Hello,

We make flying kits for model clubs. Our members have outgrown small quadcopters and want to lift a camera or a home-built sensor, so we need a six-rotor multicopter drone for hobby pilots. We expect to build 2,000 a year.

It must carry 0.67 kg. We will make the payload's bracket to suit whatever screw points you give us. With that load it should still pull at least 1.8 times its weight for two seconds, to get out of a gust. We want 12 minutes of hover without payload and 7 with it. It should hold heading and position by itself in light wind.

It has to fly on the pack that our customers already own: lithium polymer, four cells, 14.8 V, 2,650 mAh, 149 x 49 x 18 mm, 285 g, with an XT60 plug and a JST XH balance plug. With the pack and no payload, please stay under 1.4 kg. The clubs store aircraft on trailer shelves with the propellers on, so it must fit in a circle of 950 mm and a height of 120 mm.

It flies on dry days, from 0 to 35 °C. A level landing at 1 m/s with full payload must break nothing, and only the feet may touch the ground. If the wiring of one rotor shorts, the other rotors and the controls must stay live. Propellers break most often, so a pilot should be able to change one in the field with a pocket tool. A broken arm can wait for the bench and a soldering iron.

We assemble at benches with hand tools and soldering irons. Our moulder's presses take simple moulds with one side slide at most.

Regards

## Design

**What each rotor has to do**

I start with the weight. If I hold the aircraft to 1.23 kg, it weighs 1.9 kg with payload, or 18.6 N. Each rotor then lifts 2.0 N in bare hover and 3.1 N loaded. The gust case asks 1.8 x 18.6 / 6 = 5.6 N, so I design for 6.5 N.

The trailer shelf limits the propeller. Six motors on a circle stand one radius apart. With 10 inch propellers (254 mm) and a 300 mm radius, neighbouring discs clear each other by 46 mm and the whole sweeps 854 mm. At the same gap, 12 inch propellers would sweep 2 x 351 + 305 = 1,007 mm, which is too wide. Eight inch ones fit easily, but hover power rises roughly as the diameter falls. Loaded current would go from about 16 A to 20 A, and loaded hover to 2.65 x 0.8 / 20 = 0.106 h, or 6.4 minutes, which misses the 7. I take 10 x 4.7 inch.

I estimate 0.033 N m at 3,900 rpm for 2.0 N. Loaded hover then needs 0.033 x 3.1 / 2.0 = 0.051 N m, and 6.5 N needs about 0.107. An 11 inch propeller would push loaded hover to about 0.056, almost the whole rating of the motor below.

**A slim motor, worked hard**

The motor drives the propeller directly. An 18 x 8 mm stator with 12 teeth runs inside 14 magnets, wound for 800 rpm/V, which is 0.012 N m per ampere. It is rated 0.058 N m at 5 A and gives 0.11 N m at the controller's burst limit of 9.2 A. Loaded hover uses 88% of the rating. A 28 mm motor would run cooler but adds roughly 12 g each by area, 70 g in all, and that costs hover time. I accept the slim one and give it air: four vents in the cover, and three holes in the base that lead on through the arm's pad.

The gap between magnets and stator is only 0.18 mm, so alignment matters. Both 683 bearings sit in one aluminium tube whose seats are bored in one chucking. Lift runs from the shaft through a clip and washer into the lower bearing, the base and four M2 screws. Torque runs from the steel ring through the cover and a grub screw on a flat to the shaft.

**Where the pack goes**

Between the plates would be tidy, but facing root posts stand 140 mm apart and the pack is 149 long. Turned between the arms, it meets a 39 mm opening with its 49 mm width. Below the lower plate it would hang to 8 mm from the floor. Landing needs 21 mm there, so the legs would grow by 13 mm and the height would pass 120. So it lies on top, along one pair of arms.

Two pads and five strips of hook-and-loop hold it, 24.5 cm² in all. At 3 N/cm² that is 73 N against a pack of 2.8 N. They are 2.2 mm thick and so lift the pack over the 1.4 mm screw heads. The payload straddles the pack, on the eight outer M2.5 inserts of the four side arms, where longer screws replace the plate's own.

**An arm that is also the landing spring**

Arm and leg are one moulding in glass-filled nylon, 12,000 a year. The mould parts at the arm's top face, and its one slide forms the leg's openings. White and red arms come from the same mould. White marks the clockwise rotors, so the builder can see which propeller goes where.

A solid beam would be simpler. The lattice openings take out about 3,100 mm² x 8 mm, which is 34 g an arm. Filled in, the aircraft would weigh 1.43 kg and miss the limit. I keep two 3 mm rails and a 2.5 mm spine, joined by 45 degree ribs.

Each arm catches about 0.26 kg of the aircraft, the rest sitting at its tip, with a stiffness of 0.86 N/mm. At 1 m/s that puts 2.5 + √(2.5² + 0.26 x 860) = 18 N on each foot. At the lattice's inner end the lever is 210 mm, and rails and spine average 8.25 mm wide by 8 high: 18 x 210 / 88 = 43 MPa, against about 100 at break for this nylon when damp. Weld lines bear less, so the gates must keep them out of that section. The arm bends by 18 x 214³ / (3 x 8,000 x 352) = 21 mm. The lowest things under the body are the silicone beads on the solder joints, 26.5 mm up. Damp nylon is softer, and I expect about 25 mm then. That is close.

At the root, two plates 39 mm apart between mid-planes turn the landing moment into a push and pull of about 100 N. A single plate would have to take it on screw rows 20 mm apart, at twice the force, and would leave the electronics bare.

**Power and signals**

The lower plate is also the power board, plus on its upper face and minus on its lower. That saves a wiring star and gives each arm its own 10 A fuse. The controls draw 5 V from the speed controllers of two opposite arms, each through a diode, so one dead arm leaves them running. The top plate has no copper. The satellite module with its compass is taped under its rim, beside the pack and 81 mm in plan from the battery socket.

The flight controller rides on four foam blocks alone. I aim for about 40 Hz, below the rotors' 3,900 / 60 = 65 Hz.

Each speed controller is taped under its arm, its heat spreader facing down, with only the 0.4 mm sleeve between it and the open air. Supply and signal wires run under the spine and through a 12 mm way in the root post. Motor leads meet the controller at bullet plugs, and crossing two of them reverses the white arms' motors.

**Changing a propeller**

A slit collet grips the plain 3 mm shaft. The cap presses the hub on to a serrated cone, which closes the collet. Tightened to 0.8 N m, the cap pulls with about 500 N, and the collet should hold about 0.4 N m against the 0.11 N m peak. On clockwise rotors the thread is left-hand, so drag tightens every cap. A hardened pin just under 2 mm, put through the cap, is the only tool. The hub is recessed, 4 mm thick at the clamp, so only the kit's own propellers fit.

**Making and assembling**

Motor and adapter parts are turned, at 6,000 to 12,000 of each a year. The plates are routed laminate, and the propellers are moulded in two hands. Bearings, stators, magnets, screws and radio units are bought.

Rotor, motor, speed controller and arm are each built aside. The flight controller and receiver go on the lower plate, then the arms are screwed on and soldered. The top plate follows, then propellers, and the pack last. To replace an arm, the pack and top plate come off and the arm's two lower screws come out. Its supply wires must be cut free of their silicone and unsoldered from the lower plate and its signal lead unplugged, because the speed controller is too wide for the cable way.

**Check against the brief**

- Payload 0.67 kg: to be tested. Torque suffices at 88% of the rating. I estimate a winding rise of 50 to 70 K, so up to about 105 °C on a 35 °C day, against class H at 180 °C.
- Gust pull of 1.8: 39 / 18.6 = 2.1 by calculation, for 3 s; thrust to be tested. After that the 5 A limit leaves only 0.058 / 0.051 = 1.14 times the weight. This is the slim motor's price.
- Hover: 2.65 x 0.8 / 8 A gives about 16 minutes, and at 16 A loaded about 8. Both to be tested, at 0 °C too, where a pack gives less.
- Heading and position: to be tested. Three rotors turn each way, so their torques cancel.
- Customer's pack: met for size and plug. Each pack needs a cushion with hook-and-loop stuck under it, and a lead of about 92 mm to reach the socket, which is to be checked on the clubs' packs.
- Mass under 1.4 kg: 1.23 kg by estimate, to be weighed.
- Size: met, 854 mm across (limit 950) and 108 mm high to the caps (limit 120).
- Landing: to be tested, with damp arms. My 25 mm leaves out the give of plates and root, so clearance isn't shown. I must add that in and lengthen the legs to suit; the height limit leaves 12 mm. A tilted landing on one or two feet is harder and may touch the body down.
- One shorted rotor: its fuse isolates it, and the rest should stay live. The voltage dip before the fuse opens is to be tested. Landing on five rotors is to be tested, and with full payload I don't count on it: the rotor opposite must idle, and the other four then need 0.051 x 6 / 4 = 0.077 N m each, against a rating of 0.058. A loaded aircraft then falls, so the manual must forbid loaded flight over or near people. That is no cure, and the point stays open: it takes motors and controllers rated for 0.077 N m, or less payload, and I have yet to ask you which.
- Propeller change with one pocket tool, and arm at the bench: met. In the field the cap is tightened by feel; at half the torque the collet should still hold about 0.2 N m. The nylon hub creeps under the cap, so the grip must also be measured after storage, and caps retightened before flight if it nears 0.11.
- Moulds with one slide at most: met, one for the arm and none for the propellers.
- Assembly with hand tools and soldering irons: missed for the motors, whose heat-cured epoxy takes an oven. Either they come in ready bonded or you add an oven, a question still to be put to you.

The pack has no protection of its own. The flight controller warns at 14 V, and the speed controllers cut back at 12.8 V. A cut-back in the air can drop the aircraft, so the flight controller must land it by itself before that, a setting the design doesn't have yet. I start with 13.6 V, which is 0.2 V a cell above the cut-back. Flight tests with full payload, gust pulls and a pack at 0 °C must settle the value before release.

design.py (build123d, millimetres) builds the pieces and their assembly, and ends with product, the parts list, where each made piece names the folder of its shop programs. Its other words: bodies: what moves as one, the first standing still; joins: how the copies of a body hold; joints: a tree, each at 0 in the pose drawn; flexible: thin and springy; order: each copy with the way it comes from, and how far; show: about six seconds of the product at work; in_place: wound, tied or threaded where it sits; yearly: how many are made in a year; spec: the ratings, loads, sizes and flows of such a product; drives: what moves each axis; tools: tool points with their payload; balances: it walks, flies, swims or balances; harnesses: wires and cables with their ends, holds and runs, cut to length. Part 1 of 2:

FILE: design.py
"""Six-rotor hobby aircraft: lattice arms between two plates, outrunners with 10 x 4.7 propellers, battery on top."""

import math

from build123d import *


# Layout. The nose is +y; motors carry their Hexa X numbers.
MOTOR_ANGLE = {1: 0, 2: 180, 3: 120, 4: 300, 5: 60, 6: 240}
WHITE, RED = (1, 3, 6), (2, 4, 5)  # white arms turn clockwise, red arms anticlockwise
MOTOR_R = 300
DECK_Z = 70  # top of the arms and of the top plate
DECK_ANGLE = 60  # battery, plate slots and flight controller lie along arms 5 and 6
BLADE_ANGLE = 55  # each propeller, from its arm
VENT_ANGLE = -18  # each rotor's vents, from its arm
VOLTS, RATED_AMPS, FUSE_AMPS = 14.8, 5, 10  # four cells; each motor, without end; each arm's fuse

# Centre plates
PLATE_T = 2
PLATE_APOTHEM, PLATE_FILLET = 60, 10
TAB_R, TAB_W, TAB_ROOT_R, TAB_ROOT_W = 81, 34.6, 50, 41.6
TOP_PLATE_Z = DECK_Z - PLATE_T
POST_Z = 31  # the arms stand here on the lower plate
LOWER_PLATE_Z = POST_Z - PLATE_T
TOP_HOLES = [(55, 8), (55, -8), (75, 10), (75, -10)]
LOWER_HOLES = [(75, 10.5), (75, -10.5)]
SCREW_HOLE_D = 2.7
WINDOW_APOTHEMS, WINDOW_SPOKE, WINDOW_FILLET = (25, 40.5), 10, 3.5
STRAP_SLOTS, STRAP_SLOT_W = [(6, 38), (18, 28)], 4  # off centre, length
RADIAL_SLOTS, RADIAL_SLOT_R, RADIAL_SLOT_W = 8, (24, 43), 2.8  # inner end
SUPPLY_PAD_R, SUPPLY_PAD_PITCH, SUPPLY_HOLE_D = 56, 6, 2.15
XT60_R, XT60_ANGLE, XT60_PITCH, XT60_HOLE_D = 43, 30, 7.2, 2.7  # pins of the XT60PW battery socket, on the lower plate
FUSE_Y = 10  # beside each arm's solder holes
SEAL_L, SEAL_W, SEAL_H = 13.5, 6.5, 2.5  # over each pair of solder joints under the lower plate
SENSE_AT = (13, 46)  # socket of the battery's voltage divider

# Arm: x from the aircraft's axis, z from the floor
DRAFT = 0.6
SLOPE = math.tan(math.radians(DRAFT))
SHUT_OFF = 3  # draft of the cable way, where the mould's halves shut on each other
SEAT_X = TAB_R + 0.2  # end of the top plate's seat
ROOT_X, ROOT_FILLET = 50, 8
WAIST_X, WAIST_W = 172, 24
PAD_R, PAD_T, PAD_STEP_X = 21.5, 5, 278
BEAM_Z, TONGUE_Z = 62, 64
POST_X, POST_FILLETS = (70, 80), (15, 10)
RAIL_W, SPINE_W, RIB_W, LATTICE_FILLET = 3, 2.5, 2.5, 0.6
LATTICE_X, LATTICE_END_R = 83.5, 26
CROSS_X, CROSS_GAP = (100, 150, 200, 250), 12  # each cross is two vees, their points this far apart
PAD_WINDOW_R, PAD_WINDOW_ANGLE, PAD_WINDOW_FILLET = (12.3, 17.7), 46, 1.8
LEG_TOP_X, FOOT_X = 280.5, (288.5, 300)
LEG_T, FOOT_T, LEG_BAR, LEG_FILLET = 6, 4, 3, 1.5
LEG_KNEE_X = 318.5
CROSSBAR_AT, CROSSBAR_ANGLE = (300, 36.5), 27
NOTCH_X, NOTCH_W, NOTCH_Z = 59.5, 12, 52  # cable way through the root
ROOT_WALL = 2.3  # round the pockets that core the root
SHOULDER_Y, SHOULDER_L, SHOULDER_DEPTH = 11.3, 7, 9
INSERT_HOLE_D, INSERT_L = 3.5, 4  # the catalogue hole of an M2.5 heat-set insert, 0.4 under its knurl
CLIP_RELIEF_D, CLIP_RELIEF_DEPTH = 8, 3.5

# Motor: z from the pad. An 18 x 8 stator with 12 teeth runs in 14 magnets
MOTOR_D = 22
BASE_H, BASE_FLOOR, BASE_RIM = 4.2, 3, 0.9
MOTOR_PCD, MOTOR_SCREW_D = 16, 2
TUBE_D, TUBE_SEAT_D, TUBE_H, TUBE_BORE = 8.6, 9.6, 13, 6
BEARING_D, BEARING_W, INNER_RING_D, OUTER_RING_BORE = 7, 3, 4.3, 4.7  # 683
LEAD_Y, LEAD_HOLE_D = 7.4, 4.8  # four holes leave the base spoked: one takes the phase leads, three let the cooling air out
LEAD_WAY_Y, LEAD_WAY = 7.1, (5.6, 7, 2)  # in the pad: a bullet plug passes beside the other two leads
AIR_SLOT_L = 5  # through the leg's top bar, under two of the base's holes
SCREW_WASHER = (2.2, 5, 0.3)  # ISO 7089 M2: bore, outside, thickness
STATOR_D, STATOR_Z, STATOR_H, TEETH, TOOTH_W, END_TURN = 18, 4.3, 8, 12, 1.6, 0.8
YOKE_D, SHOE_T, SLOT_MOUTH = 10.4, 0.5, 1
RING_Z, RING_H, RING_BORE = 4.5, 8.5, 20  # the ring's wall carries the magnets' flux
MAGNETS, MAGNET_T, MAGNET_H, MAGNET_ANGLE = 14, 0.8, 7.5, 20
COVER_Z = RING_Z + RING_H
SPIGOT_H, SPIGOT_BORE, CEILING_Z = 3, 18.5, 13.5
MAGNET_NOTCH_W, MAGNET_SEAT_Z = 3.55, RING_Z + MAGNET_H  # notches in the spigot space the magnets and key them to the cover
COVER_RIM_Z, COVER_CONE_Z, COVER_HUB_Z, COVER_HUB_D = 14, 16, 18, 8.4
VENT_R, VENT_W, VENT_ARC = 6.8, 4.8, 30
GRUB_Z, GRUB_D, GRUB_L = 16, 2, 3
PRESS = 0.01  # the shaft in the cover: all that the hub bears; the grub screw carries the torque
SEAT_PRESS = 0.005  # interference of the bearings in the tube, each against a shoulder
JOURNAL_PLAY = 0.01  # off the shaft, so that it slides through the bearings and leaves them their clearance
RING_PRESS = 0.04  # interference of the cover in the ring
SHAFT_D, SHAFT_Z = 3, (-2, 28)
FLAT_DEPTH, FLAT_L = 0.2, 2.4  # under the grub screw
WASHER_T, CLIP_T, CLIP_D, GROOVE_D, GROOVE_W = 0.5, 0.6, 6, 2.3, 0.65  # DIN 6799 2.3
END_PLAY = 0.1  # of the rotor: the lower washer is chosen for it, from 0.3 to 0.7 in steps of 0.1
GROOVE_Z = -WASHER_T - CLIP_T - END_PLAY  # the wall that carries the thrust
LEAD_IN = 0.3

# Propeller and its adapter: z from the pad. The stud takes the kit's own propellers only, whose recessed hub is 4 thick
HUB_D, HUB_H, HUB_Z, HUB_BORE = 13, 6, 25.5, 5.1
COLLET_Z, COLLET_D, COLLET_ANGLE, SLIT_W, SLIT_L = (21, 33.5), 6.2, 10, 0.5, 5.5
STUD_D, STUD_PITCH, STUD_THREAD_L = 5, 0.5, 6.5  # M5 x 0.5
CONE_D, CONE_Z, CONE_RECESS_D = 9, (21.5, 24.5), 9.4
SERRATIONS, SERRATION_LAND = 20, 0.1  # right-angled teeth, nearly sharp
CAP_Z = HUB_Z + HUB_H / 2
CAP_D, CAP_H, CAP_NOSE_R, CAP_THREAD_L, CAP_HOLE_L = 10.5, 9.4, 2, 5.8, 6.5
TOMMY_D, TOMMY_Z = 2, 6.4  # cross hole for the bar that tightens the cap
CAMBER = 0.04  # of the chord
EDGE_LAND = 0.8  # the blade's edges are as thin as the melt fills
BLADE = [  # radius, trailing edge y and z, leading edge y and z, thickness
    (0, -4.6, 0, 4.6, 0, 3.2),
    (8, -4.0, -0.5, 6.6, 1.5, 3.0),
    (16, -3.7, -1.4, 8.8, 3.6, 2.6),
    (25, -4.8, -2.3, 10.8, 5.2, 2.4),
    (35, -6.2, -2.8, 13.1, 6.2, 2.3),
    (45, -7.3, -2.8, 15.2, 6.5, 2.2),
    (55, -8.0, -2.5, 16.7, 6.1, 2.1),
    (65, -8.3, -2.2, 17.4, 5.4, 2.0),
    (75, -8.2, -1.8, 17.3, 4.5, 1.9),
    (85, -7.7, -1.4, 16.4, 3.7, 1.8),
    (95, -6.9, -1.1, 14.7, 2.9, 1.7),
    (104, -5.9, -0.8, 12.4, 2.1, 1.6),
    (112, -4.8, -0.5, 9.6, 1.3, 1.5),
    (120, -3.4, -0.3, 5.7, 0.6, 1.3),
    (127, -2.0, -0.1, 1.4, 0.2, 1.1),
]

# Speed controller: origin in the middle of its board's bare face, which lies against the arm; z points down, toward the parts
ESC_X = 179
ESC_L, ESC_W, ESC_T = 42, 23, 1.2
SLEEVE_L, SLEEVE_T, SLEEVE_FILLET = 43, 0.4, 1
BLOCK_X, BLOCK_L = 1.75, 31.5  # where the sleeve steps out over parts and heat spreader
FET_H, GAP_PAD_T, GAP_PAD_SQUEEZE = 0.8, 2, 0.4  # the pad is pressed a fifth on to the PowerDI3333 transistors
GAP_PAD_X, GAP_PAD_L = 5.5, 22
SPREADER_L, SPREADER_W, SPREADER_T = 30, 21, 3
TAPE_L, TAPE_W, TAPE_T, MODULE_TAPE, SLAB_FILLET = 42, 23, 0.5, 14, 1
GAP_PAD_Z = ESC_T + FET_H - GAP_PAD_SQUEEZE
SPREADER_Z = GAP_PAD_Z + GAP_PAD_T
ESC_Z = BEAM_Z - TAPE_T - SLEEVE_T
ESC_SUPPLY_X, ESC_SUPPLY_Y, PHASE_X, PHASE_PITCH = -17, 9.2, 18.6, 7  # solder pads
CAPACITOR_X, CAPACITOR_D, CAPACITOR_L = -27.5, 8, 12
CAPACITOR_Z = CAPACITOR_D / 2 - SLEEVE_T
BED_D, BED_H = 7, 2.5  # adhesive between can and arm
CAPACITOR_PAD, CAPACITOR_LEAD_D, LEAD_SLEEVE_D = (-18.5, 5.6), 0.6, 1
SLEEVE_TUNNELS = {  # at each end: place and width of the way for each wire
    -1: [(0, 4.4), *((s * y, width) for s in (1, -1) for y, width in ((ESC_SUPPLY_Y, 3.2), (CAPACITOR_PAD[1], 2)))],
    1: [(k * PHASE_PITCH, 2.8) for k in (1, 0, -1)]}

# Battery and avionics: x along the battery
BATTERY_L, BATTERY_W, BATTERY_H, BATTERY_FILLET = 149, 49, 18, 2.5
WRAP_T, WRAP_WINDOW = 0.4, (36, 13)
CUSHION_L, CUSHION_W, CUSHION_T = 149, 44, 0.5
GRIP_X, GRIP_L, GRIP_W, GRIP_T = 65, 14, 34, 2.2  # between the rows of screws, and higher than their heads
STRIP_L, STRIP_W, STRIP_PITCH, STRIP_X = 40, 7.5, 12, 48.5  # three between the plate's slots, and one across inside each row of screws
BATTERY_Z = DECK_Z + CUSHION_T + GRIP_T
BALANCE_Y, BATTERY_LEAD_Y = -9, 9
BALANCE_PLUG, BALANCE_PITCH = (14.8, 5.7, 7), 2.5  # JST XH, five ways
FC_SIZE, FC_T, FC_HOLES, FC_FILLET = 52, 1.6, 45, 3
HEADERS, HEADER_X, HEADER_PITCH = (1, 4, 6, 5, 2, 3), -21, 5.08  # the outputs, in a row along the near edge
FEEDERS = (1, 2)  # the speed controllers that feed the 5 V rail, on opposite arms
USB_Y, USB_LEG_X = -23.2, 3.5  # the micro USB socket, and the legs of its shell
PIN_CLEARING_W = 14  # bare laminate on the lower plate, under the flight controller's pins
DAMPER_AT, DAMPER_W, DAMPER_H = (13, 13), 7, 6  # well inboard, so that the board rocks no faster than it bounces
FC_Z = POST_Z + DAMPER_H
RECEIVER_AT, RECEIVER_SIZE = (38, -13), (16, 28, 8)
GPS_AT, GPS_SIZE, PATCH_SIZE = (0, -50), (18, 18, 5), (15, 15, 4)  # beside the pack, 85 from the battery socket for the compass's sake
GH_3, GH_6 = (5.2, 4.4, 3), (9, 4.4, 3)  # mouths of JST GH sockets

ON_FLOOR = (Align.CENTER, Align.CENTER, Align.MIN)
HANGING = (Align.CENTER, Align.CENTER, Align.MAX)
SIDE_R = ((MOTOR_R - WAIST_X) ** 2 + (WAIST_W / 2) ** 2 - PAD_R**2) / (2 * PAD_R - WAIST_W)  # runs tangent into the pad


def half_width(x):
    """Half the arm's width at the deck."""
    return WAIST_W / 2 + SIDE_R - math.sqrt(SIDE_R**2 - (x - WAIST_X) ** 2)


def half_section(*corners):
    """The (radius, z) outline of a round piece, ready to revolve."""
    with BuildSketch(Plane.XZ, mode=Mode.PRIVATE) as section:
        Polygon(*corners, align=None)
    return section.sketch


def tapered(sketch, direction, angle=DRAFT):
    """Each face of a sketch, extruded along direction and narrowing by the draft."""
    cores = []
    for face in sketch.faces():
        start = Plane(face.center(), z_dir=direction)
        prism = Solid.extrude(face, direction)
        cores.append(prism.draft([f for f in prism.faces() if abs(f.normal_at().dot(start.z_dir)) < 0.5], start, angle))
    return cores


# ---- Frame


def arm_outline(inset=0.0):
    """The arm from above: two long arcs that run into the round pad."""
    side, pad = SIDE_R + inset, PAD_R - inset
    centre = Vector(WAIST_X, WAIST_W / 2 + SIDE_R)
    joint = centre + (Vector(MOTOR_R, 0) - centre).normalized() * side
    root = half_width(ROOT_X) - inset
    with BuildSketch(mode=Mode.PRIVATE) as outline:
        with BuildLine():
            for s in (1, -1):
                ThreePointArc((ROOT_X, s * root), (WAIST_X, s * (WAIST_W / 2 - inset)), (joint.X, s * joint.Y))
            ThreePointArc((joint.X, joint.Y), (MOTOR_R + pad, 0), (joint.X, -joint.Y))
            Line((ROOT_X, root), (ROOT_X, -root))
        make_face()
        fillet(outline.vertices().group_by(Axis.X)[0], ROOT_FILLET)
    return outline.sketch


def lattice_windows(grow):
    """The openings between rails, spine and ribs, larger all round by grow."""
    with BuildSketch(mode=Mode.PRIVATE) as windows:
        add(arm_outline(RAIL_W - grow))
        with Locations((LATTICE_X - grow, SPINE_W / 2 - grow)):
            Rectangle(MOTOR_R - LATTICE_X, PAD_R, align=Align.MIN, mode=Mode.INTERSECT)
        with Locations((MOTOR_R, 0)):
            Circle(LATTICE_END_R - grow, mode=Mode.SUBTRACT)
        for x in CROSS_X:
            for way, angle in ((1, 45), (-1, 135)):
                with Locations((x + way * CROSS_GAP / 2, 0)):
                    Rectangle(3 * PAD_R, RIB_W - 2 * grow, rotation=angle, mode=Mode.SUBTRACT)
        fillet(windows.vertices(), LATTICE_FILLET + grow)
        mirror(about=Plane.XZ)
    return windows.sketch


def pad_windows():
    """Four ring sectors round the motor."""
    inner, outer = PAD_WINDOW_R
    spread = PAD_R * math.tan(math.radians(PAD_WINDOW_ANGLE / 2))
    with BuildSketch(mode=Mode.PRIVATE) as windows:
        with PolarLocations(0, 4):
            Polygon((0, 0), (PAD_R, -spread), (PAD_R, spread), align=None)
        Circle(outer, mode=Mode.INTERSECT)
        Circle(inner, mode=Mode.SUBTRACT)
        fillet(windows.vertices(), PAD_WINDOW_FILLET)
    return Pos(MOTOR_R, 0) * windows.sketch


def root_pockets(holes):
    """Pockets that core the root post: one behind each insert and one beside it"""
    middle = sum(POST_X) / 2
    with BuildSketch(mode=Mode.PRIVATE) as pockets:
        with Locations(*holes):
            Circle(SCREW_HOLE_D / 2 + 0.1)
        with Locations(*[(middle, s * (half_width(middle) - 2.9)) for s in (1, -1)]):
            SlotOverall(POST_X[1] - POST_X[0] - 2 * ROOT_WALL, 2)
    return pockets.sketch


POCKET_DEPTH = (TOP_PLATE_Z - POST_Z - 3) / 2


def arm_top_hollows():
    """All that is sunk into the arm from above: plate seat, cable way, insert holes, pad windows and holes."""
    with BuildPart(mode=Mode.PRIVATE) as hollows:
        with BuildSketch(Plane.XZ):
            Polygon((ROOT_X - 5, TOP_PLATE_Z), (SEAT_X, TOP_PLATE_Z), (SEAT_X + 0.1, DECK_Z), (ROOT_X - 6, DECK_Z), align=None)
        extrude(amount=PAD_R + 5, both=True)
        with BuildSketch(Plane.XY.offset(TOP_PLATE_Z), mode=Mode.PRIVATE) as notch:
            with Locations(((NOTCH_X + SEAT_X) / 2, 0)):
                RectangleRounded(SEAT_X - NOTCH_X, NOTCH_W, 1.2)
        add(tapered(notch.sketch, (0, 0, NOTCH_Z - TOP_PLATE_Z), SHUT_OFF))
        with BuildSketch(Plane.XY.offset(TOP_PLATE_Z), mode=Mode.PRIVATE) as pockets:
            add(root_pockets(TOP_HOLES[2:]))
        add(tapered(pockets.sketch, (0, 0, -POCKET_DEPTH)))
        with Locations(*[(x, y, TOP_PLATE_Z) for x, y in TOP_HOLES]):
            Cylinder(INSERT_HOLE_D / 2, INSERT_L + 1, align=HANGING)
        with BuildSketch(Plane.XY.offset(DECK_Z), mode=Mode.PRIVATE) as pad:
            add(pad_windows())
            with Locations((MOTOR_R, 0)):
                with PolarLocations(MOTOR_PCD / 2, 4, 45):
                    Circle(MOTOR_SCREW_D / 2 + 0.2)
            with Locations((MOTOR_R, LEAD_WAY_Y), (MOTOR_R, -LEAD_WAY_Y)):  # for the leads, and for cooling air
                RectangleRounded(*LEAD_WAY)
        add(tapered(pad.sketch, (0, 0, -PAD_T)))
        with BuildSketch(Plane.XY.offset(DECK_Z), mode=Mode.PRIVATE) as relief:
            with Locations((MOTOR_R, 0)):
                Circle(CLIP_RELIEF_D / 2)
        add(tapered(relief.sketch, (0, 0, -CLIP_RELIEF_DEPTH)))
        # Grooves core the leg's root under the motor, and the post's shoulders under the plate
        with BuildSketch(Plane.XY.offset(DECK_Z), mode=Mode.PRIVATE) as groove:
            with Locations((MOTOR_R, 0)):
                SlotOverall(MOTOR_D - 2, LEG_BAR)
        add(tapered(groove.sketch, (0, 0, BEAM_Z + ROOT_WALL - DECK_Z)))
        with BuildSketch(Plane.XY.offset(DECK_Z), mode=Mode.PRIVATE) as outlets:
            with Locations((MOTOR_R + LEAD_WAY_Y, 0), (MOTOR_R - LEAD_WAY_Y, 0)):
                SlotOverall(AIR_SLOT_L, LEG_BAR)
        add(tapered(outlets.sketch, (0, 0, BEAM_Z - 0.5 - DECK_Z)))
        with BuildSketch(Plane.XY.offset(TOP_PLATE_Z), mode=Mode.PRIVATE) as shoulders:
            with Locations(*[(POST_X[1] - 0.2, s * SHOULDER_Y) for s in (1, -1)]):
                SlotOverall(SHOULDER_L, 2, rotation=90)
        add(tapered(shoulders.sketch, (0, 0, -SHOULDER_DEPTH)))
    return hollows.part


def leg_windows():
    """The leg's two openings, as (x, z)."""
    top = DECK_Z - PAD_T
    with BuildSketch(mode=Mode.PRIVATE) as windows:
        Polygon((FOOT_X[0], 0), (FOOT_X[1], 0), (LEG_KNEE_X, top), (LEG_TOP_X, top), align=None)
        offset(amount=-LEG_BAR, kind=Kind.INTERSECTION)
        with Locations(CROSSBAR_AT):
            Rectangle(3 * PAD_R, LEG_BAR, rotation=CROSSBAR_ANGLE, mode=Mode.SUBTRACT)
        fillet(windows.vertices(), LEG_FILLET)
    return windows.sketch


def leg():
    """An open loop under the pad, thinner toward its foot."""
    top = DECK_Z - PAD_T
    tip = MOTOR_R + PAD_R - 0.5
    with BuildPart(mode=Mode.PRIVATE) as loop:
        with BuildSketch(Plane.XZ) as side:
            Polygon((FOOT_X[0], 0), (FOOT_X[1], 0), (LEG_KNEE_X, top), (LEG_TOP_X, top), align=None)
            fillet(side.vertices().group_by(Axis.Y)[0], LEG_FILLET)
            Polygon((MOTOR_R, BEAM_Z), (tip - 0.5, BEAM_Z), (tip, top), (MOTOR_R, top), align=None)
        extrude(amount=LEG_T, both=True)
        with BuildSketch(Plane.YZ.offset(MOTOR_R)):
            Polygon((-FOOT_T / 2, 0), (FOOT_T / 2, 0), (LEG_T / 2, top), (-LEG_T / 2, top), align=None)
        extrude(amount=2 * PAD_R, both=True, mode=Mode.INTERSECT)
        with BuildSketch(Plane.XZ.offset(LEG_T / 2), mode=Mode.PRIVATE) as windows:
            add(leg_windows())
        add(tapered(windows.sketch, (0, LEG_T, 0)), mode=Mode.SUBTRACT)
    return loop.part


def make_arm():
    inner, outer = POST_X
    lean = (BEAM_Z - POST_Z) * SLOPE
    end, pad_z = MOTOR_R + PAD_R + 1, DECK_Z - PAD_T
    with BuildPart() as arm:
        with BuildSketch(Plane.XY.offset(DECK_Z), mode=Mode.PRIVATE) as plan:
            add(arm_outline())
        add(tapered(plan.sketch, (0, 0, POST_Z - DECK_Z)))
        # From the side: tongue, root post, beam and pad
        with BuildSketch(Plane.XZ) as side:
            Polygon((ROOT_X - 1, DECK_Z), (ROOT_X - 1, TONGUE_Z), (inner - lean, TONGUE_Z), (inner, POST_Z), (outer, POST_Z), (outer + lean, BEAM_Z),
                    (PAD_STEP_X, BEAM_Z), (PAD_STEP_X + 1, pad_z), (end, pad_z), (end, DECK_Z), align=None)
            for corner, radius in zip(((inner, TONGUE_Z), (outer, BEAM_Z)), POST_FILLETS):
                fillet(side.vertices().sort_by_distance(corner)[0], radius)
        extrude(amount=PAD_R + 1, both=True, mode=Mode.INTERSECT)
        with BuildSketch(Plane.XY.offset(NOTCH_Z), mode=Mode.PRIVATE) as lattice:
            add(lattice_windows((DECK_Z - NOTCH_Z) * SLOPE))
        add(tapered(lattice.sketch, (0, 0, DECK_Z - NOTCH_Z)), mode=Mode.SUBTRACT)
        # The cable way opens under the beam
        with BuildSketch(Plane.XY.offset(NOTCH_Z - 2), mode=Mode.PRIVATE) as mouth:
            with Locations((outer + 0.25, 0)):
                Rectangle(2 * POST_FILLETS[1], NOTCH_W + 0.6, align=(Align.MIN, Align.CENTER))
        add(tapered(mouth.sketch, (0, 0, BEAM_Z - NOTCH_Z + 2)), mode=Mode.SUBTRACT)
        # Windows that core the gusset under the top plate
        with BuildSketch(Plane.XY.offset(NOTCH_Z), mode=Mode.PRIVATE) as gusset:
            with Locations(*[((NOTCH_X + inner) / 2 - 0.3, s * (NOTCH_W / 2 + ROOT_WALL + 4)) for s in (1, -1)]):
                RectangleRounded(inner - NOTCH_X - 1.2, 8, 1.5)
        add(tapered(gusset.sketch, (0, 0, DECK_Z - NOTCH_Z)), mode=Mode.SUBTRACT)
        # The post is cored from below
        with BuildSketch(Plane.XY.offset(POST_Z), mode=Mode.PRIVATE) as pockets:
            add(root_pockets(LOWER_HOLES))
            with Locations(((inner + outer) / 2, 0)):
                RectangleRounded(outer - inner - 2 * ROOT_WALL, NOTCH_W + 1.5, 1)
        add(tapered(pockets.sketch, (0, 0, POCKET_DEPTH)), mode=Mode.SUBTRACT)
        with Locations(*[(x, y, POST_Z) for x, y in LOWER_HOLES]):
            Cylinder(INSERT_HOLE_D / 2, INSERT_L + 1, align=ON_FLOOR, mode=Mode.SUBTRACT)
        add(leg())
        add(arm_top_hollows(), mode=Mode.SUBTRACT)
    return arm.part


def plate_outline():
    """A hexagon with a tab for each arm."""
    with BuildSketch(mode=Mode.PRIVATE) as outline:
        RegularPolygon(PLATE_APOTHEM, 6, major_radius=False)
        with PolarLocations(0, 6):
            Polygon((TAB_ROOT_R, -TAB_ROOT_W / 2), (TAB_R, -TAB_W / 2), (TAB_R, TAB_W / 2), (TAB_ROOT_R, TAB_ROOT_W / 2), align=None)
        fillet([v for v in outline.vertices() if math.hypot(v.X, v.Y) < TAB_R], PLATE_FILLET)
    return outline.sketch


def make_top_plate():
    with BuildSketch() as windows:
        RegularPolygon(WINDOW_APOTHEMS[1], 6, major_radius=False)
        RegularPolygon(WINDOW_APOTHEMS[0], 6, major_radius=False, mode=Mode.SUBTRACT)
        with PolarLocations(0, 3):
            Rectangle(2 * TAB_R, WINDOW_SPOKE, mode=Mode.SUBTRACT)
        fillet(windows.vertices(), WINDOW_FILLET)
    with BuildPart() as plate:
        with BuildSketch():
            add(plate_outline())
            add(windows.sketch, mode=Mode.SUBTRACT)
            for y, length in STRAP_SLOTS:
                with Locations((0, y), (0, -y)):
                    SlotOverall(length, STRAP_SLOT_W, mode=Mode.SUBTRACT)
            with PolarLocations(0, 6), Locations(*TOP_HOLES):
                Circle(SCREW_HOLE_D / 2, mode=Mode.SUBTRACT)
        extrude(amount=PLATE_T)
    return plate.part


def make_lower_plate():
    """Also the power board: plus is poured on its upper face, minus on its lower, both clear of screws and of the flight controller's pins."""
    with BuildPart() as plate:
        with BuildSketch():
            add(plate_outline())
            with PolarLocations(sum(RADIAL_SLOT_R) / 2, RADIAL_SLOTS):
                SlotOverall(RADIAL_SLOT_R[1] - RADIAL_SLOT_R[0], RADIAL_SLOT_W, mode=Mode.SUBTRACT)
            with PolarLocations(0, 6), Locations(*LOWER_HOLES):
                Circle(SCREW_HOLE_D / 2, mode=Mode.SUBTRACT)
            with PolarLocations(SUPPLY_PAD_R, 6), GridLocations(0, SUPPLY_PAD_PITCH, 1, 2):
                Circle(SUPPLY_HOLE_D / 2, mode=Mode.SUBTRACT)
            with PolarLocations(XT60_R, 1, XT60_ANGLE), GridLocations(0, XT60_PITCH, 1, 2):
                Circle(XT60_HOLE_D / 2, mode=Mode.SUBTRACT)
        extrude(amount=PLATE_T)
    return plate.part


def make_joint_seal():
    """A bead of silicone."""
    with BuildPart() as seal:
        with BuildSketch():
            SlotOverall(SEAL_L, SEAL_W, rotation=90)
        extrude(amount=-SEAL_H)
        fillet(seal.edges().group_by(Axis.Z)[0], SEAL_H - 1)
    return seal.part


# ---- Motor


def make_motor_base():
    r, tube, seat, bearing, bore = MOTOR_D / 2, TUBE_D / 2, TUBE_SEAT_D / 2, (BEARING_D - SEAT_PRESS) / 2, TUBE_BORE / 2
    with BuildPart() as base:
        revolve(half_section(
            (bearing + LEAD_IN, 0), (r - LEAD_IN, 0), (r, LEAD_IN), (r, BASE_H), (seat, BASE_H), (seat, STATOR_Z), (tube, STATOR_Z),
            (tube, TUBE_H - LEAD_IN), (tube - LEAD_IN / 2, TUBE_H), (bearing + LEAD_IN, TUBE_H), (bearing, TUBE_H - LEAD_IN),
            (bearing, TUBE_H - BEARING_W), (bore, TUBE_H - BEARING_W), (bore, BEARING_W), (bearing, BEARING_W), (bearing, LEAD_IN)), Axis.Z)
        with BuildSketch(Plane.XY.offset(BASE_FLOOR)):  # room for the end turns
            Circle(r - BASE_RIM)
            Circle(seat, mode=Mode.SUBTRACT)
        extrude(amount=BASE_H, mode=Mode.SUBTRACT)
        with BuildSketch():
            with PolarLocations(MOTOR_PCD / 2, 4, 45):
                Circle(MOTOR_SCREW_D / 2)
            with PolarLocations(LEAD_Y, 4):
                Circle(LEAD_HOLE_D / 2)
        extrude(amount=BASE_FLOOR, mode=Mode.SUBTRACT)
    return base.part


def make_stator():
    with BuildPart() as stator:
        with BuildSketch(Plane.XY.offset(STATOR_Z)):
            Circle(STATOR_D / 2)
            Circle(STATOR_D / 2 - SHOE_T, mode=Mode.SUBTRACT)
            with PolarLocations(STATOR_D / 2, TEETH, 180 / TEETH):
                Rectangle(4 * SHOE_T, SLOT_MOUTH, mode=Mode.SUBTRACT)
            with PolarLocations(0, TEETH):
                Rectangle((STATOR_D - SHOE_T) / 2, TOOTH_W, align=(Align.MIN, Align.CENTER))
            Circle(YOKE_D / 2)
            Circle(TUBE_D / 2 + 0.025, mode=Mode.SUBTRACT)  # bond line
        extrude(amount=STATOR_H)
    return stator.part


def make_winding():
    """Twelve coils, the ring of their links, and the sleeved tail of the three leads."""
    inner, outer = YOKE_D / 2 + 0.1, STATOR_D / 2 - SHOE_T - 0.2
    with BuildPart() as coil:
        for x, width in ((inner, 2.6), (outer, 3.9)):
            with BuildSketch(Plane.YZ.offset(x)):
                with Locations((0, STATOR_Z + STATOR_H / 2)):
                    RectangleRounded(width, STATOR_H + 2 * END_TURN, END_TURN)
        loft()
        with Locations((0, 0, STATOR_Z)):
            Box(STATOR_D, TOOTH_W, STATOR_H, align=ON_FLOOR, mode=Mode.SUBTRACT)
    with BuildPart() as winding:
        with PolarLocations(0, TEETH):
            add(coil.part)
        with BuildSketch(Plane.XY.offset(STATOR_Z - END_TURN - 0.1)):
            Circle(inner + 1.4)
            Circle(inner + 0.4, mode=Mode.SUBTRACT)
        extrude(amount=0.5)
        with Locations((0, LEAD_Y, -PAD_T)):
            Cylinder(LEAD_HOLE_D / 2 - 0.2, PAD_T + STATOR_Z - END_TURN + 0.2, align=ON_FLOOR)
    return winding.part


def make_rotor_ring():
    r, bore = MOTOR_D / 2, RING_BORE / 2
    with BuildPart() as ring:
        revolve(half_section((bore, RING_Z), (r, RING_Z), (r, COVER_Z), (bore + 0.1, COVER_Z), (bore, COVER_Z - 0.1)), Axis.Z)
    return ring.part


def make_magnet():
    outer = RING_BORE / 2 - 0.02  # bond line
    with BuildPart() as magnet:
        revolve(half_section((outer - MAGNET_T, 0), (outer, 0), (outer, MAGNET_H), (outer - MAGNET_T, MAGNET_H)), Axis.Z, MAGNET_ANGLE)
    return magnet.part


def make_rotor_cover():
    r, hub, bore, spigot = MOTOR_D / 2, COVER_HUB_D / 2, SHAFT_D / 2, (RING_BORE + RING_PRESS) / 2
    low = COVER_Z - SPIGOT_H
    with BuildPart() as cover:
        revolve(half_section(
            (bore, CEILING_Z), (SPIGOT_BORE / 2, CEILING_Z), (SPIGOT_BORE / 2, low), (spigot - 0.1, low), (spigot, low + 0.2), (spigot, COVER_Z),
            (r, COVER_Z), (r, COVER_RIM_Z), (hub, COVER_CONE_Z), (hub, COVER_HUB_Z - 2 * LEAD_IN), (hub - 2 * LEAD_IN, COVER_HUB_Z),
            (bore + LEAD_IN, COVER_HUB_Z), (bore, COVER_HUB_Z - LEAD_IN)), Axis.Z)
        with BuildSketch(Plane.XY.offset(low)), PolarLocations(spigot, MAGNETS):
            Rectangle(4 * MAGNET_T, MAGNET_NOTCH_W)
        extrude(amount=MAGNET_SEAT_Z - low, mode=Mode.SUBTRACT)
        with BuildSketch(Plane.XY.offset(low)):
            with BuildLine(mode=Mode.PRIVATE) as middle:
                CenterArc((0, 0), VENT_R, -VENT_ARC / 2, VENT_ARC)
            with PolarLocations(0, 4):
                SlotArc(middle.edge(), VENT_W)
        extrude(amount=COVER_HUB_Z - low, dir=(0, 0, 1), mode=Mode.SUBTRACT)
        with BuildSketch(Plane.YZ):  # the grub screw is reached through a vent
            with Locations((0, GRUB_Z)):
                Circle(GRUB_D / 2)
        extrude(amount=VENT_R, mode=Mode.SUBTRACT)
    return cover.part


def make_shaft():
    (low, high), r, journal, land = SHAFT_Z, SHAFT_D / 2, (SHAFT_D - JOURNAL_PLAY) / 2, (SHAFT_D + PRESS) / 2
    with BuildPart() as shaft:
        revolve(half_section(
            (0, low), (r - LEAD_IN, low), (journal, low + LEAD_IN), (journal, GROOVE_Z), (GROOVE_D / 2, GROOVE_Z), (GROOVE_D / 2, GROOVE_Z + GROOVE_W),
            (journal, GROOVE_Z + GROOVE_W), (journal, CEILING_Z), (land, CEILING_Z), (land, COVER_HUB_Z), (r, COVER_HUB_Z),
            (r, high - LEAD_IN), (r - LEAD_IN, high), (0, high)), Axis.Z)
        with Locations((r - FLAT_DEPTH, 0, GRUB_Z)):
            Box(1, SHAFT_D, FLAT_L, align=(Align.MIN, Align.CENTER, Align.CENTER), mode=Mode.SUBTRACT)
    return shaft.part


# ---- Propeller and adapter


def collet_radius(z):
    """On the taper that the drive cone closes."""
    return COLLET_D / 2 - (z - COLLET_Z[0]) * math.tan(math.radians(COLLET_ANGLE))


def collet_height(radius):
    return COLLET_Z[0] + (COLLET_D / 2 - radius) / math.tan(math.radians(COLLET_ANGLE))


COLLET_HOLE_Z = SHAFT_Z[1] + 0.8
DRILL_POINT = 0.3  # of the diameter, at 118 degrees


def make_collet():
    (low, high), stud, bore = COLLET_Z, STUD_D / 2, SHAFT_D / 2
    with BuildPart() as collet:
        revolve(half_section(
            (bore + LEAD_IN, low), (COLLET_D / 2, low), (stud, collet_height(stud)), (stud, high - 0.4), (stud - 0.4, high), (0, high),
            (0, COLLET_HOLE_Z + DRILL_POINT * SHAFT_D), (bore, COLLET_HOLE_Z), (bore, low + LEAD_IN)), Axis.Z)
        with Locations((0, 0, low)):
            Box(2 * COLLET_D, SLIT_W, SLIT_L, align=ON_FLOOR, mode=Mode.SUBTRACT)
    return collet.part


def serration_depth(radius):
    """The grooves deepen outward, so that each tooth keeps its narrow crest."""
    return radius * math.tan(math.pi / SERRATIONS) - SERRATION_LAND / 2


SERRATION_R = (HUB_BORE / 2 - 0.6, CONE_D / 2 + 0.5)  # where each groove begins and ends, clear of the face


def make_drive_cone():
    """Its taper closes the collet, and its serrated face bites into the propeller's hub."""
    (low, high), r, bore = CONE_Z, CONE_D / 2, HUB_BORE / 2
    with BuildPart() as groove:
        for x in SERRATION_R:
            with BuildSketch(Plane.YZ.offset(x)), Locations((0, high - serration_depth(x))):
                Polygon((0, 0), (1, 1), (-1, 1), align=None)
        loft()
    with BuildPart() as cone:
        revolve(half_section((collet_radius(low), low), (r - 0.8, low), (r, low + 0.8), (r, high - LEAD_IN), (r - LEAD_IN, high),
                             (bore, high), (bore, collet_height(bore))), Axis.Z)
        with PolarLocations(0, SERRATIONS):
            add(groove.part, mode=Mode.SUBTRACT)
    return cone.part


# The cap is an ogive: a flank arc that starts upright and runs tangent into the nose
CAP_FLANK_R = ((CAP_D / 2) ** 2 + (CAP_H - CAP_NOSE_R) ** 2 - CAP_NOSE_R**2) / (CAP_D - 2 * CAP_NOSE_R)
CAP_TURN = math.asin((CAP_H - CAP_NOSE_R) / (CAP_FLANK_R - CAP_NOSE_R))
CAP_BLEND = (CAP_NOSE_R * math.cos(CAP_TURN), CAP_FLANK_R * math.sin(CAP_TURN))


def make_cap():
    stud, core = STUD_D / 2, (STUD_D - STUD_PITCH) / 2
    with BuildPart() as cap:
        with BuildSketch(Plane.XZ):
            with BuildLine():
                RadiusArc((CAP_D / 2, 0), CAP_BLEND, -CAP_FLANK_R)
                RadiusArc(CAP_BLEND, (0, CAP_H), -CAP_NOSE_R)
                Polyline((0, CAP_H), (0, CAP_HOLE_L + 2 * DRILL_POINT * core), (core, CAP_HOLE_L), (core, CAP_THREAD_L),
                         (stud, CAP_THREAD_L), (stud, 0), (CAP_D / 2, 0))
            make_face()
        revolve(axis=Axis.Z)
        with BuildSketch(Plane.XZ), Locations((0, TOMMY_Z)):
            Circle(TOMMY_D / 2)
        extrude(amount=CAP_D, both=True, mode=Mode.SUBTRACT)
    return cap.part


def blade_sections(hand):
    """From tip to tip: the control points of each section's upper and lower curve, both running toward +y."""
    sections = []
    for way, rows in ((-1, BLADE[:0:-1]), (1, BLADE)):
        for x, tail_y, tail_z, nose_y, nose_z, thick in rows:
            arch = 2 * CAMBER * (nose_y - tail_y) * min(x / 35, 1)
            curves = []
            for up in (1, -1):
                if x:  # share of the chord from the nose, height over the chord
                    shape = [(0, up * EDGE_LAND / 2), (0.02, up * 0.6 * thick), (0.45, arch + up * 0.6 * thick), (1, up * EDGE_LAND / 2)]
                else:
                    shape = [(0, up * EDGE_LAND / 2), (0.25, up * 0.6 * thick), (0.75, up * 0.6 * thick), (1, up * EDGE_LAND / 2)]
                points = [(way * x, way * hand * (nose_y + u * (tail_y - nose_y)), nose_z + u * (tail_z - nose_z) + h) for u, h in shape]
                curves.append(points[:: -way * hand])
            sections.append(curves)
    return sections


def propeller_hub():
    """Drafted both ways from its middle."""
    r, half = HUB_D / 2, HUB_H / 2
    return half_section((0, -half), (r - 0.1, -half), (r, 0), (r - 0.1, half), (0, half))


def propeller_seat():
    """The recess for the drive cone"""
    r, half, seat = CONE_RECESS_D / 2, HUB_H / 2, CONE_Z[1] - HUB_Z
    return half_section((0, -half), (r + LEAD_IN, -half), (r, LEAD_IN - half), (r, seat), (0, seat))


def propeller(hand):
    with BuildPart() as prop:
        faces = []
        for upper, lower in blade_sections(hand):
            with BuildLine(mode=Mode.PRIVATE) as section:
                Bezier(*upper)
                Line(upper[-1], lower[-1])
                Bezier(*lower[::-1])
                Line(lower[0], upper[0])
            faces.append(Face(section.wire()))
        loft(faces)
        revolve(propeller_hub(), Axis.Z)
        revolve(propeller_seat(), Axis.Z, mode=Mode.SUBTRACT)
        Cylinder(HUB_BORE / 2, HUB_H, mode=Mode.SUBTRACT)
    return prop.part


def make_propeller_ccw():
    return propeller(1)


def make_propeller_cw():
    return propeller(-1)


# ---- Speed controller


def rounded_slab(length, width, thickness):
    with BuildPart() as slab:
        with BuildSketch():
            RectangleRounded(length, width, SLAB_FILLET)
        extrude(amount=thickness)
    return slab.part


def make_esc_board():
    return rounded_slab(ESC_L, ESC_W, ESC_T)


def make_heat_spreader():
    return rounded_slab(SPREADER_L, SPREADER_W, SPREADER_T)


def make_gap_pad():
    return rounded_slab(GAP_PAD_L, SPREADER_W, GAP_PAD_T)


def make_esc_tape():
    return rounded_slab(TAPE_L, TAPE_W, TAPE_T)


def sleeve_room(grow):
    """What the sleeve closes round, larger by grow: the board, the block of its parts and spreader, and the wires."""
    height = SPREADER_Z + SPREADER_T
    with BuildPart(mode=Mode.PRIVATE) as room:
        for end, tunnels in SLEEVE_TUNNELS.items():
            with BuildSketch(Plane.YZ):
                with Locations((0, -grow)):
                    Rectangle(ESC_W + 2 * grow, ESC_T + 0.1 + 2 * grow, align=(Align.CENTER, Align.MIN))
                for y, width in tunnels:
                    rise = min(width, 3.2)
                    with Locations((y, 0)):
                        RectangleRounded(width + 2 * grow, ESC_T + rise + grow, 0.45 * rise + grow, align=(Align.CENTER, Align.MIN))
            extrude(amount=SLEEVE_L / 2, dir=(end, 0, 0))
        with BuildSketch(Plane.YZ.offset(BLOCK_X)):
            RectangleRounded(ESC_W + 2 * grow, height + grow, SLEEVE_FILLET - SLEEVE_T + grow, align=(Align.CENTER, Align.MIN))
        extrude(amount=BLOCK_L / 2 - SLEEVE_T + grow, both=True)
    return room.part


def make_esc_sleeve():
    """Heat-shrink tube, as shrunk: it presses the spreader on its pad, and its ends draw down on board and wires."""
    with BuildPart() as sleeve:
        add(sleeve_room(SLEEVE_T))
        add(sleeve_room(0), mode=Mode.SUBTRACT)
    return sleeve.part


def make_capacitor():
    """An axial can that lies across the arm; its two short leads are insulated as far as the board."""
    (pad_x, pad_y), bend_y = CAPACITOR_PAD, CAPACITOR_L / 2 + 1
    edge, z = -CAPACITOR_X - ESC_L / 2, ESC_T + CAPACITOR_LEAD_D / 2 - CAPACITOR_Z
    with BuildPart() as capacitor:
        Cylinder(CAPACITOR_D / 2, CAPACITOR_L, rotation=(90, 0, 0))
        fillet(capacitor.edges().filter_by(GeomType.CIRCLE), 0.5)
        for s in (1, -1):
            with BuildLine() as lead:
                FilletPolyline((0, s * (bend_y - 2), 0), (0, s * bend_y, 0), (3, s * bend_y, z), (5, s * pad_y, z), (edge, s * pad_y, z), radius=0.6)
            with BuildSketch(Plane(lead.line @ 0, z_dir=lead.line % 0)):
                Circle(LEAD_SLEEVE_D / 2)
            sweep()
            with BuildSketch(Plane.YZ.offset(edge)), Locations((s * pad_y, z)):
                Circle(CAPACITOR_LEAD_D / 2)
            extrude(amount=pad_x + ESC_L / 2 + 1)
    return capacitor.part


def make_capacitor_bed():
    """Hot melt, run in between the can and the arm's spine, so that the leads carry nothing."""
    with BuildPart() as bed:
        with BuildSketch(Plane.XY.offset(-CAPACITOR_D / 2 - TAPE_T)):
            Circle(BED_D / 2)
        extrude(amount=BED_H)
        Cylinder(CAPACITOR_D / 2, CAPACITOR_L, rotation=(90, 0, 0), mode=Mode.SUBTRACT)
    return bed.part


# ---- Battery and avionics


def cell_block():
    """Four pouch cells, taped into one block."""
    with BuildPart(mode=Mode.PRIVATE) as block:
        with Locations((0, 0, BATTERY_H / 2)):
            Box(BATTERY_L - 2 * WRAP_T, BATTERY_W - 2 * WRAP_T, BATTERY_H - 2 * WRAP_T)
        fillet(block.edges(), BATTERY_FILLET - WRAP_T)
    return block.part


def make_battery_cells():
    width, height, length = BALANCE_PLUG
    mouth = Plane.YZ.offset(BATTERY_L / 2 - WRAP_T + length)
    with BuildPart() as cells:
        add(cell_block())
        with BuildSketch(mouth), Locations((BALANCE_Y, BATTERY_H / 2)):
            Rectangle(width, height)
        extrude(amount=-length)
        with BuildSketch(mouth), Locations((BALANCE_Y, BATTERY_H / 2)), GridLocations(BALANCE_PITCH, 0, 5, 1):
            Rectangle(1.2, 1.2)
        extrude(amount=2 - length, mode=Mode.SUBTRACT)
    return cells.part


def make_battery_wrap():
    with BuildPart() as wrap:
        Box(BATTERY_L, BATTERY_W, BATTERY_H, align=ON_FLOOR)
        fillet(wrap.edges(), BATTERY_FILLET)
        add(cell_block(), mode=Mode.SUBTRACT)
        with BuildSketch(Plane.YZ):
            with Locations((0, BATTERY_H / 2)):
                SlotOverall(*WRAP_WINDOW)
        extrude(amount=BATTERY_L, both=True, mode=Mode.SUBTRACT)
    return wrap.part


def make_battery_cushion():
    """Stuck under the pack, it keeps the pouch cells off the frame's screws."""
    return rounded_slab(CUSHION_L, CUSHION_W, CUSHION_T)


def make_battery_grip():
    return rounded_slab(GRIP_L, GRIP_W, GRIP_T)


def make_battery_strip():
    return rounded_slab(STRIP_L, STRIP_W, GRIP_T)


def make_damper():
    """Soft urethane foam, 0.03 MPa, adhesive on both faces. Four alone carry the flight controller: about 40 Hz, under the rotors' 65 Hz in hover."""
    return rounded_slab(DAMPER_W, DAMPER_W, DAMPER_H)


def make_flight_controller():
    with BuildPart() as board:
        with BuildSketch():
            RectangleRounded(FC_SIZE, FC_SIZE, FC_FILLET)
            with GridLocations(FC_HOLES, FC_HOLES, 2, 2):
                Circle(SCREW_HOLE_D / 2, mode=Mode.SUBTRACT)
        extrude(amount=FC_T)
    return board.part

def make_receiver():
    """A cased board with its socket on top and a whip aerial at its outer corner, clear of the pack."""
    width, length, height = RECEIVER_SIZE
    with BuildPart() as receiver:
        Box(width, length, height, align=ON_FLOOR)
        fillet(receiver.edges().filter_by(Axis.Z), 1.5)
        with Locations((0, -length / 4, height)):
            Box(*GH_3, align=HANGING, mode=Mode.SUBTRACT)
        with Locations((width / 2 - 2, 2 - length / 2, height)):
            Cylinder(0.7, 26, align=ON_FLOOR)
    return receiver.part


def make_gps_module():
    """Hangs from its ceramic patch; the socket faces the aircraft's middle."""
    with BuildPart() as module:
        Box(*PATCH_SIZE, align=HANGING)
        with Locations((0, 0, -PATCH_SIZE[2])):
            Box(*GPS_SIZE, align=HANGING)
        fillet(module.edges().filter_by(Axis.Z), 1.5)
        with Locations(Plane.XZ.offset(GPS_SIZE[1] / 2)), Locations((0, -PATCH_SIZE[2] - GPS_SIZE[2] / 2)):
            Box(*GH_6, align=HANGING, mode=Mode.SUBTRACT)
    return module.part


def make_module_tape():
    return rounded_slab(MODULE_TAPE, MODULE_TAPE, TAPE_T)


# ---- Standard parts


def bush(bore, outside, height, z=0.0):
    with BuildPart() as part:
        with BuildSketch(Plane.XY.offset(z)):
            Circle(outside / 2)
            Circle(bore / 2, mode=Mode.SUBTRACT)
        extrude(amount=height)
    return part.part


def button_screw(length):
    """ISO 7380, M2.5."""
    with BuildPart() as screw:
        with BuildSketch(Plane.XZ):
            with BuildLine():
                Polyline((1, 1.4), (0, 1.4), (0, -length), (0.95, -length), (1.25, 0.3 - length), (1.25, 0), (2.35, 0), (2.35, 0.2))
                RadiusArc((2.35, 0.2), (1, 1.4), -3)
            make_face()
        revolve(axis=Axis.Z)
        with BuildSketch(Plane.XY.offset(1.4)):
            RegularPolygon(0.75, 6, major_radius=False)
        extrude(amount=-1, mode=Mode.SUBTRACT)
    return screw.part


def make_motor_screw():
    """ISO 4762, M2 x 8."""
    with BuildPart() as screw:
        revolve(half_section((0, -8), (0.75, -8), (1, -7.75), (1, 0), (1.9, 0), (1.9, 1.8), (1.75, 2), (0, 2)), Axis.Z)
        with BuildSketch(Plane.XY.offset(2)):
            RegularPolygon(0.75, 6, major_radius=False)
        extrude(amount=-1.1, mode=Mode.SUBTRACT)
    return screw.part


def make_grub_screw():
    """ISO 4026, M2 x 3."""
    with BuildPart() as screw:
        revolve(half_section((0, -GRUB_L), (0.75, -GRUB_L), (GRUB_D / 2, 0.25 - GRUB_L), (GRUB_D / 2, 0), (0, 0)), Axis.Z)
        with BuildSketch():
            RegularPolygon(0.45, 6, major_radius=False)
        extrude(amount=-1.2, mode=Mode.SUBTRACT)
    return screw.part


def make_clip():
    with BuildPart() as clip:
        with BuildSketch():
            Circle(CLIP_D / 2)
            Circle(GROOVE_D / 2, mode=Mode.SUBTRACT)
            Polygon((0, -0.9), (CLIP_D / 2, -1.2), (CLIP_D / 2, 1.2), (0, 0.9), align=None, mode=Mode.SUBTRACT)
        extrude(amount=CLIP_T)
    return clip.part


# ---- Places

MOTORS = sorted(MOTOR_ANGLE)
ARM = {n: Rot(0, 0, MOTOR_ANGLE[n]) for n in MOTORS}
PAD = {n: ARM[n] * Pos(MOTOR_R, 0, DECK_Z) for n in MOTORS}
ROTOR = {n: PAD[n] * Rot(0, 0, VENT_ANGLE) for n in MOTORS}
HUB = {n: PAD[n] * Pos(0, 0, HUB_Z) * Rot(0, 0, BLADE_ANGLE) for n in MOTORS}
OVER = Rot(180, 0, 0)
ESC = {n: ARM[n] * Pos(ESC_X, 0, ESC_Z) * OVER for n in MOTORS}
DECK = Rot(0, 0, DECK_ANGLE)
BEARING_Z = (0, TUBE_H - BEARING_W)
MOTOR_SCREWS = [PAD[n] * Rot(0, 0, 45 + 90 * k) * Pos(MOTOR_PCD / 2, 0, -PAD_T) * OVER for n in MOTORS for k in range(4)]
DAMPERS = [DECK * Pos(x * DAMPER_AT[0], y * DAMPER_AT[1], POST_Z) for x in (1, -1) for y in (1, -1)]
SEALS = [*(ARM[n] * Pos(SUPPLY_PAD_R, 0, LOWER_PLATE_Z) for n in MOTORS), DECK * Rot(0, 0, XT60_ANGLE) * Pos(XT60_R, 0, LOWER_PLATE_Z)]
STRIPS = [*(DECK * Pos(0, k * STRIP_PITCH, DECK_Z) for k in (1, 0, -1)), *(DECK * Pos(s * STRIP_X, 0, DECK_Z) * Rot(0, 0, 90) for s in (1, -1))]

if __name__ == "__main__":
    arm, insert, frame_screw, motor_screw = make_arm(), bush(2.5, INSERT_HOLE_D, INSERT_L, -INSERT_L), button_screw(6), make_motor_screw()
    base, stator, winding, ring, magnet, cover = make_motor_base(), make_stator(), make_winding(), make_rotor_ring(), make_magnet(), make_rotor_cover()
    outer_ring, inner_ring = bush(OUTER_RING_BORE, BEARING_D, BEARING_W), bush(SHAFT_D, INNER_RING_D, BEARING_W)
    shaft, grub_screw, washer, clip = make_shaft(), make_grub_screw(), bush(SHAFT_D + 0.1, INNER_RING_D, WASHER_T), make_clip()
    collet, cone, cap, prop_cw, prop_ccw = make_collet(), make_drive_cone(), make_cap(), make_propeller_cw(), make_propeller_ccw()
    esc_board, gap_pad, spreader, sleeve = make_esc_board(), make_gap_pad(), make_heat_spreader(), make_esc_sleeve()
    capacitor, esc_tape, module_tape, battery_grip = make_capacitor(), make_esc_tape(), make_module_tape(), make_battery_grip()
    damper, battery_strip, joint_seal, screw_washer = make_damper(), make_battery_strip(), make_joint_seal(), bush(*SCREW_WASHER)
    capacitor_bed = make_capacitor_bed()
    assembly = Compound(children=[
        DECK * Pos(0, 0, LOWER_PLATE_Z) * make_lower_plate(),  # Lower plate-1
        DECK * Pos(0, 0, TOP_PLATE_Z) * make_top_plate(),  # Top plate-1
        *[ARM[n] * arm for n in WHITE],  # White arm
        *[ARM[n] * arm for n in RED],  # Red arm
        *[ARM[n] * Pos(x, y, TOP_PLATE_Z) * insert for n in MOTORS for x, y in TOP_HOLES],  # Insert
        *[ARM[n] * Pos(x, y, POST_Z) * OVER * insert for n in MOTORS for x, y in LOWER_HOLES],  # Insert
        *[ARM[n] * Pos(x, y, DECK_Z) * frame_screw for n in MOTORS for x, y in TOP_HOLES],  # Frame screw
        *[ARM[n] * Pos(x, y, LOWER_PLATE_Z) * OVER * frame_screw for n in MOTORS for x, y in LOWER_HOLES],  # Frame screw
        *[PAD[n] * base for n in MOTORS],  # Motor base
        *[place * screw_washer for place in MOTOR_SCREWS],  # Motor washer
        *[place * Pos(0, 0, SCREW_WASHER[2]) * motor_screw for place in MOTOR_SCREWS],  # Motor screw
        *[PAD[n] * stator for n in MOTORS],  # Stator
        *[PAD[n] * winding for n in MOTORS],  # Winding
        *[PAD[n] * Pos(0, 0, z) * outer_ring for n in MOTORS for z in BEARING_Z],  # Bearing outer ring
        *[PAD[n] * Pos(0, 0, z) * inner_ring for n in MOTORS for z in BEARING_Z],  # Bearing inner ring
        *[ROTOR[n] * shaft for n in MOTORS],  # Shaft
        *[ROTOR[n] * cover for n in MOTORS],  # Rotor cover
        *[ROTOR[n] * ring for n in MOTORS],  # Rotor ring
        *[ROTOR[n] * Rot(0, 0, k * 360 / MAGNETS - MAGNET_ANGLE / 2) * Pos(0, 0, RING_Z) * magnet for n in MOTORS for k in range(MAGNETS)],  # Magnet
        *[ROTOR[n] * Pos(SHAFT_D / 2 - FLAT_DEPTH + GRUB_L, 0, GRUB_Z) * Rot(0, 90, 0) * grub_screw for n in MOTORS],  # Grub screw
        *[ROTOR[n] * Pos(0, 0, z) * washer for n in MOTORS for z in (-WASHER_T, TUBE_H)],  # Thrust washer
        *[ROTOR[n] * Pos(0, 0, GROOVE_Z + GROOVE_W - CLIP_T) * clip for n in MOTORS],  # Shaft clip
        *[ROTOR[n] * collet for n in RED],  # Collet
        *[ROTOR[n] * collet for n in WHITE],  # Left-hand collet
        *[ROTOR[n] * cone for n in MOTORS],  # Drive cone
        *[HUB[n] * prop_cw for n in WHITE],  # Propeller CW
        *[HUB[n] * prop_ccw for n in RED],  # Propeller CCW
        *[ROTOR[n] * Pos(0, 0, CAP_Z) * cap for n in RED],  # Cap
        *[ROTOR[n] * Pos(0, 0, CAP_Z) * cap for n in WHITE],  # Left-hand cap
        *[ESC[n] * esc_board for n in MOTORS],  # ESC board
        *[ESC[n] * Pos(CAPACITOR_X, 0, CAPACITOR_Z) * capacitor for n in MOTORS],  # Capacitor
        *[ESC[n] * Pos(CAPACITOR_X, 0, CAPACITOR_Z) * capacitor_bed for n in MOTORS],  # Capacitor bed
        *[ESC[n] * Pos(GAP_PAD_X, 0, GAP_PAD_Z) * gap_pad for n in MOTORS],  # Gap pad
        *[ESC[n] * Pos(BLOCK_X, 0, SPREADER_Z) * spreader for n in MOTORS],  # Heat spreader
        *[ESC[n] * sleeve for n in MOTORS],  # ESC sleeve
        *[ARM[n] * Pos(ESC_X, 0, BEAM_Z - TAPE_T) * esc_tape for n in MOTORS],  # ESC tape
        DECK * Pos(0, 0, FC_Z) * make_flight_controller(),  # Flight controller-1
        *[place * damper for place in DAMPERS],  # Damper
        *[place * joint_seal for place in SEALS],  # Joint seal
        DECK * Pos(*RECEIVER_AT, POST_Z) * module_tape,  # Module tape-1
        DECK * Pos(*RECEIVER_AT, POST_Z + TAPE_T) * make_receiver(),  # Receiver-1
        DECK * Pos(*GPS_AT, TOP_PLATE_Z - TAPE_T) * module_tape,  # Module tape-2
        DECK * Pos(*GPS_AT, TOP_PLATE_Z - TAPE_T) * Rot(0, 0, 180) * make_gps_module(),  # GPS module-1
        *[DECK * Pos(s * GRIP_X, 0, DECK_Z) * battery_grip for s in (1, -1)],  # Battery grip
        *[place * battery_strip for place in STRIPS],  # Battery strip
        DECK * Pos(0, 0, DECK_Z + GRIP_T) * make_battery_cushion(),  # Battery cushion-1
        DECK * Pos(0, 0, BATTERY_Z) * make_battery_wrap(),  # Battery wrap-1
        DECK * Pos(0, 0, BATTERY_Z) * make_battery_cells(),  # Battery cells-1
    ])


# ---- The product


def by_spin(clockwise, anticlockwise):
    """Each motor's copy of a piece that comes in two kinds."""
    return {n: f"{name}-{k}" for name, motors in ((clockwise, WHITE), (anticlockwise, RED)) for k, n in enumerate(motors, 1)}


UP, DOWN = [0, 0, 1], [0, 0, -1]
ARM_COPY, PROP_COPY = by_spin("White arm", "Red arm"), by_spin("Propeller CW", "Propeller CCW")
COLLET_COPY, CAP_COPY = by_spin("Left-hand collet", "Collet"), by_spin("Left-hand cap", "Cap")
COLLET = {"material": "aluminium 7075-T6", "finish": "aluminium"}
CAP = {"material": "aluminium 6061-T6", "finish": "#2f6aa8 anodised aluminium"}
STUD_THREAD = {"male": True, "d": STUD_D, "pitch": STUD_PITCH, "from": [0, 0, COLLET_Z[1]], "to": [0, 0, COLLET_Z[1] - STUD_THREAD_L]}
CAP_THREAD = {"male": False, "d": STUD_D, "pitch": STUD_PITCH, "from": [0, 0, 0], "to": [0, 0, CAP_THREAD_L]}
FULL_THRUST, LANDING_LOAD = 6.5, 18  # N: of one rotor; on one foot, with the payload, at 1 m/s
# It loses about 5 W in hover and 12 W with the whole payload: some 20 and 50 K, with the wash passing through cover, winding, base and pad
STATOR_UNIT = "wound brushless motor stator 18 x 8, 12 teeth, 800 rpm/V, class H 180 C, 14.8 V 5 A, 10 A in bursts"
# What a pack of this size holds: 39 Wh, for about 15 minutes of hover. A 5000 mAh pack, 33 thick, fits the same seat and takes 265 g of the payload
BATTERY_UNIT = "lithium polymer battery 4S 14.8 V 2650 mAh 35C, with XT60 lead and balance plug"


def point(place, x, y, z):
    return [round(v, 3) for v in (place * Pos(x, y, z)).position]


def way(place, x, y, z):
    return point(Rot(0, 0, place.orientation.Z), x, y, z)


def copies(name, n, each, before=0):
    """The copies of a piece that belong to motor n."""
    return [f"{name}-{before + each * (n - 1) + k}" for k in range(1, each + 1)]


def every(name, places):
    return copies(name, 1, len(places))


def upper(name, n):
    return copies(name, n, len(TOP_HOLES))


def lower(name, n):
    return copies(name, n, len(LOWER_HOLES), len(TOP_HOLES) * len(MOTORS))


def put(names, source=None, travel=None):
    step = {"put": [names] if isinstance(names, str) else names}
    return {**step, "from": source, "travel": travel} if source else step


def rotor_body(n):
    singles = ("Shaft", "Rotor cover", "Rotor ring", "Grub screw", "Shaft clip", "Drive cone")
    return [*(f"{name}-{n}" for name in singles), COLLET_COPY[n], PROP_COPY[n], CAP_COPY[n],
            *copies("Magnet", n, MAGNETS), *copies("Bearing inner ring", n, 2), *copies("Thrust washer", n, 2)]


def arm_joins(n):
    return [
        # Pressed in hot and flush; the knurl, which melts into the hole's wall, is left undrawn
        *([insert, ARM_COPY[n], "press"] for insert in upper("Insert", n) + lower("Insert", n)),
        *([ring, f"Motor base-{n}", "press"] for ring in copies("Bearing outer ring", n, 2)),
        # Stator, magnets and the cover's spigot are bonded with heat-cured epoxy
        *([magnet, f"{seat}-{n}", "glue"] for magnet in copies("Magnet", n, MAGNETS) for seat in ("Rotor ring", "Rotor cover")),
        [f"Stator-{n}", f"Motor base-{n}", "glue"],
        [f"Shaft-{n}", f"Rotor cover-{n}", "press"],
        [f"Rotor ring-{n}", f"Rotor cover-{n}", "press"],
        # Thread and taper are greased and the shaft is dry: the collet then holds over 0.4 N m.
        # It lets go again: the cap, at 0.8 N m, drives the cone down the taper and closes the slit
        [COLLET_COPY[n], f"Shaft-{n}", "crimp"],
        [f"Capacitor-{n}", f"ESC board-{n}", "solder"],
        [f"Capacitor bed-{n}", f"Capacitor-{n}", "glue"],
        [f"Capacitor bed-{n}", ARM_COPY[n], "glue"],
        [f"Gap pad-{n}", f"Heat spreader-{n}", "glue"],  # by its own tack
        [f"Heat spreader-{n}", f"ESC sleeve-{n}", "glue"],
        [f"ESC board-{n}", f"ESC sleeve-{n}", "glue"],
        [f"ESC tape-{n}", f"ESC sleeve-{n}", "glue"],
        [f"ESC tape-{n}", ARM_COPY[n], "glue"],
    ]
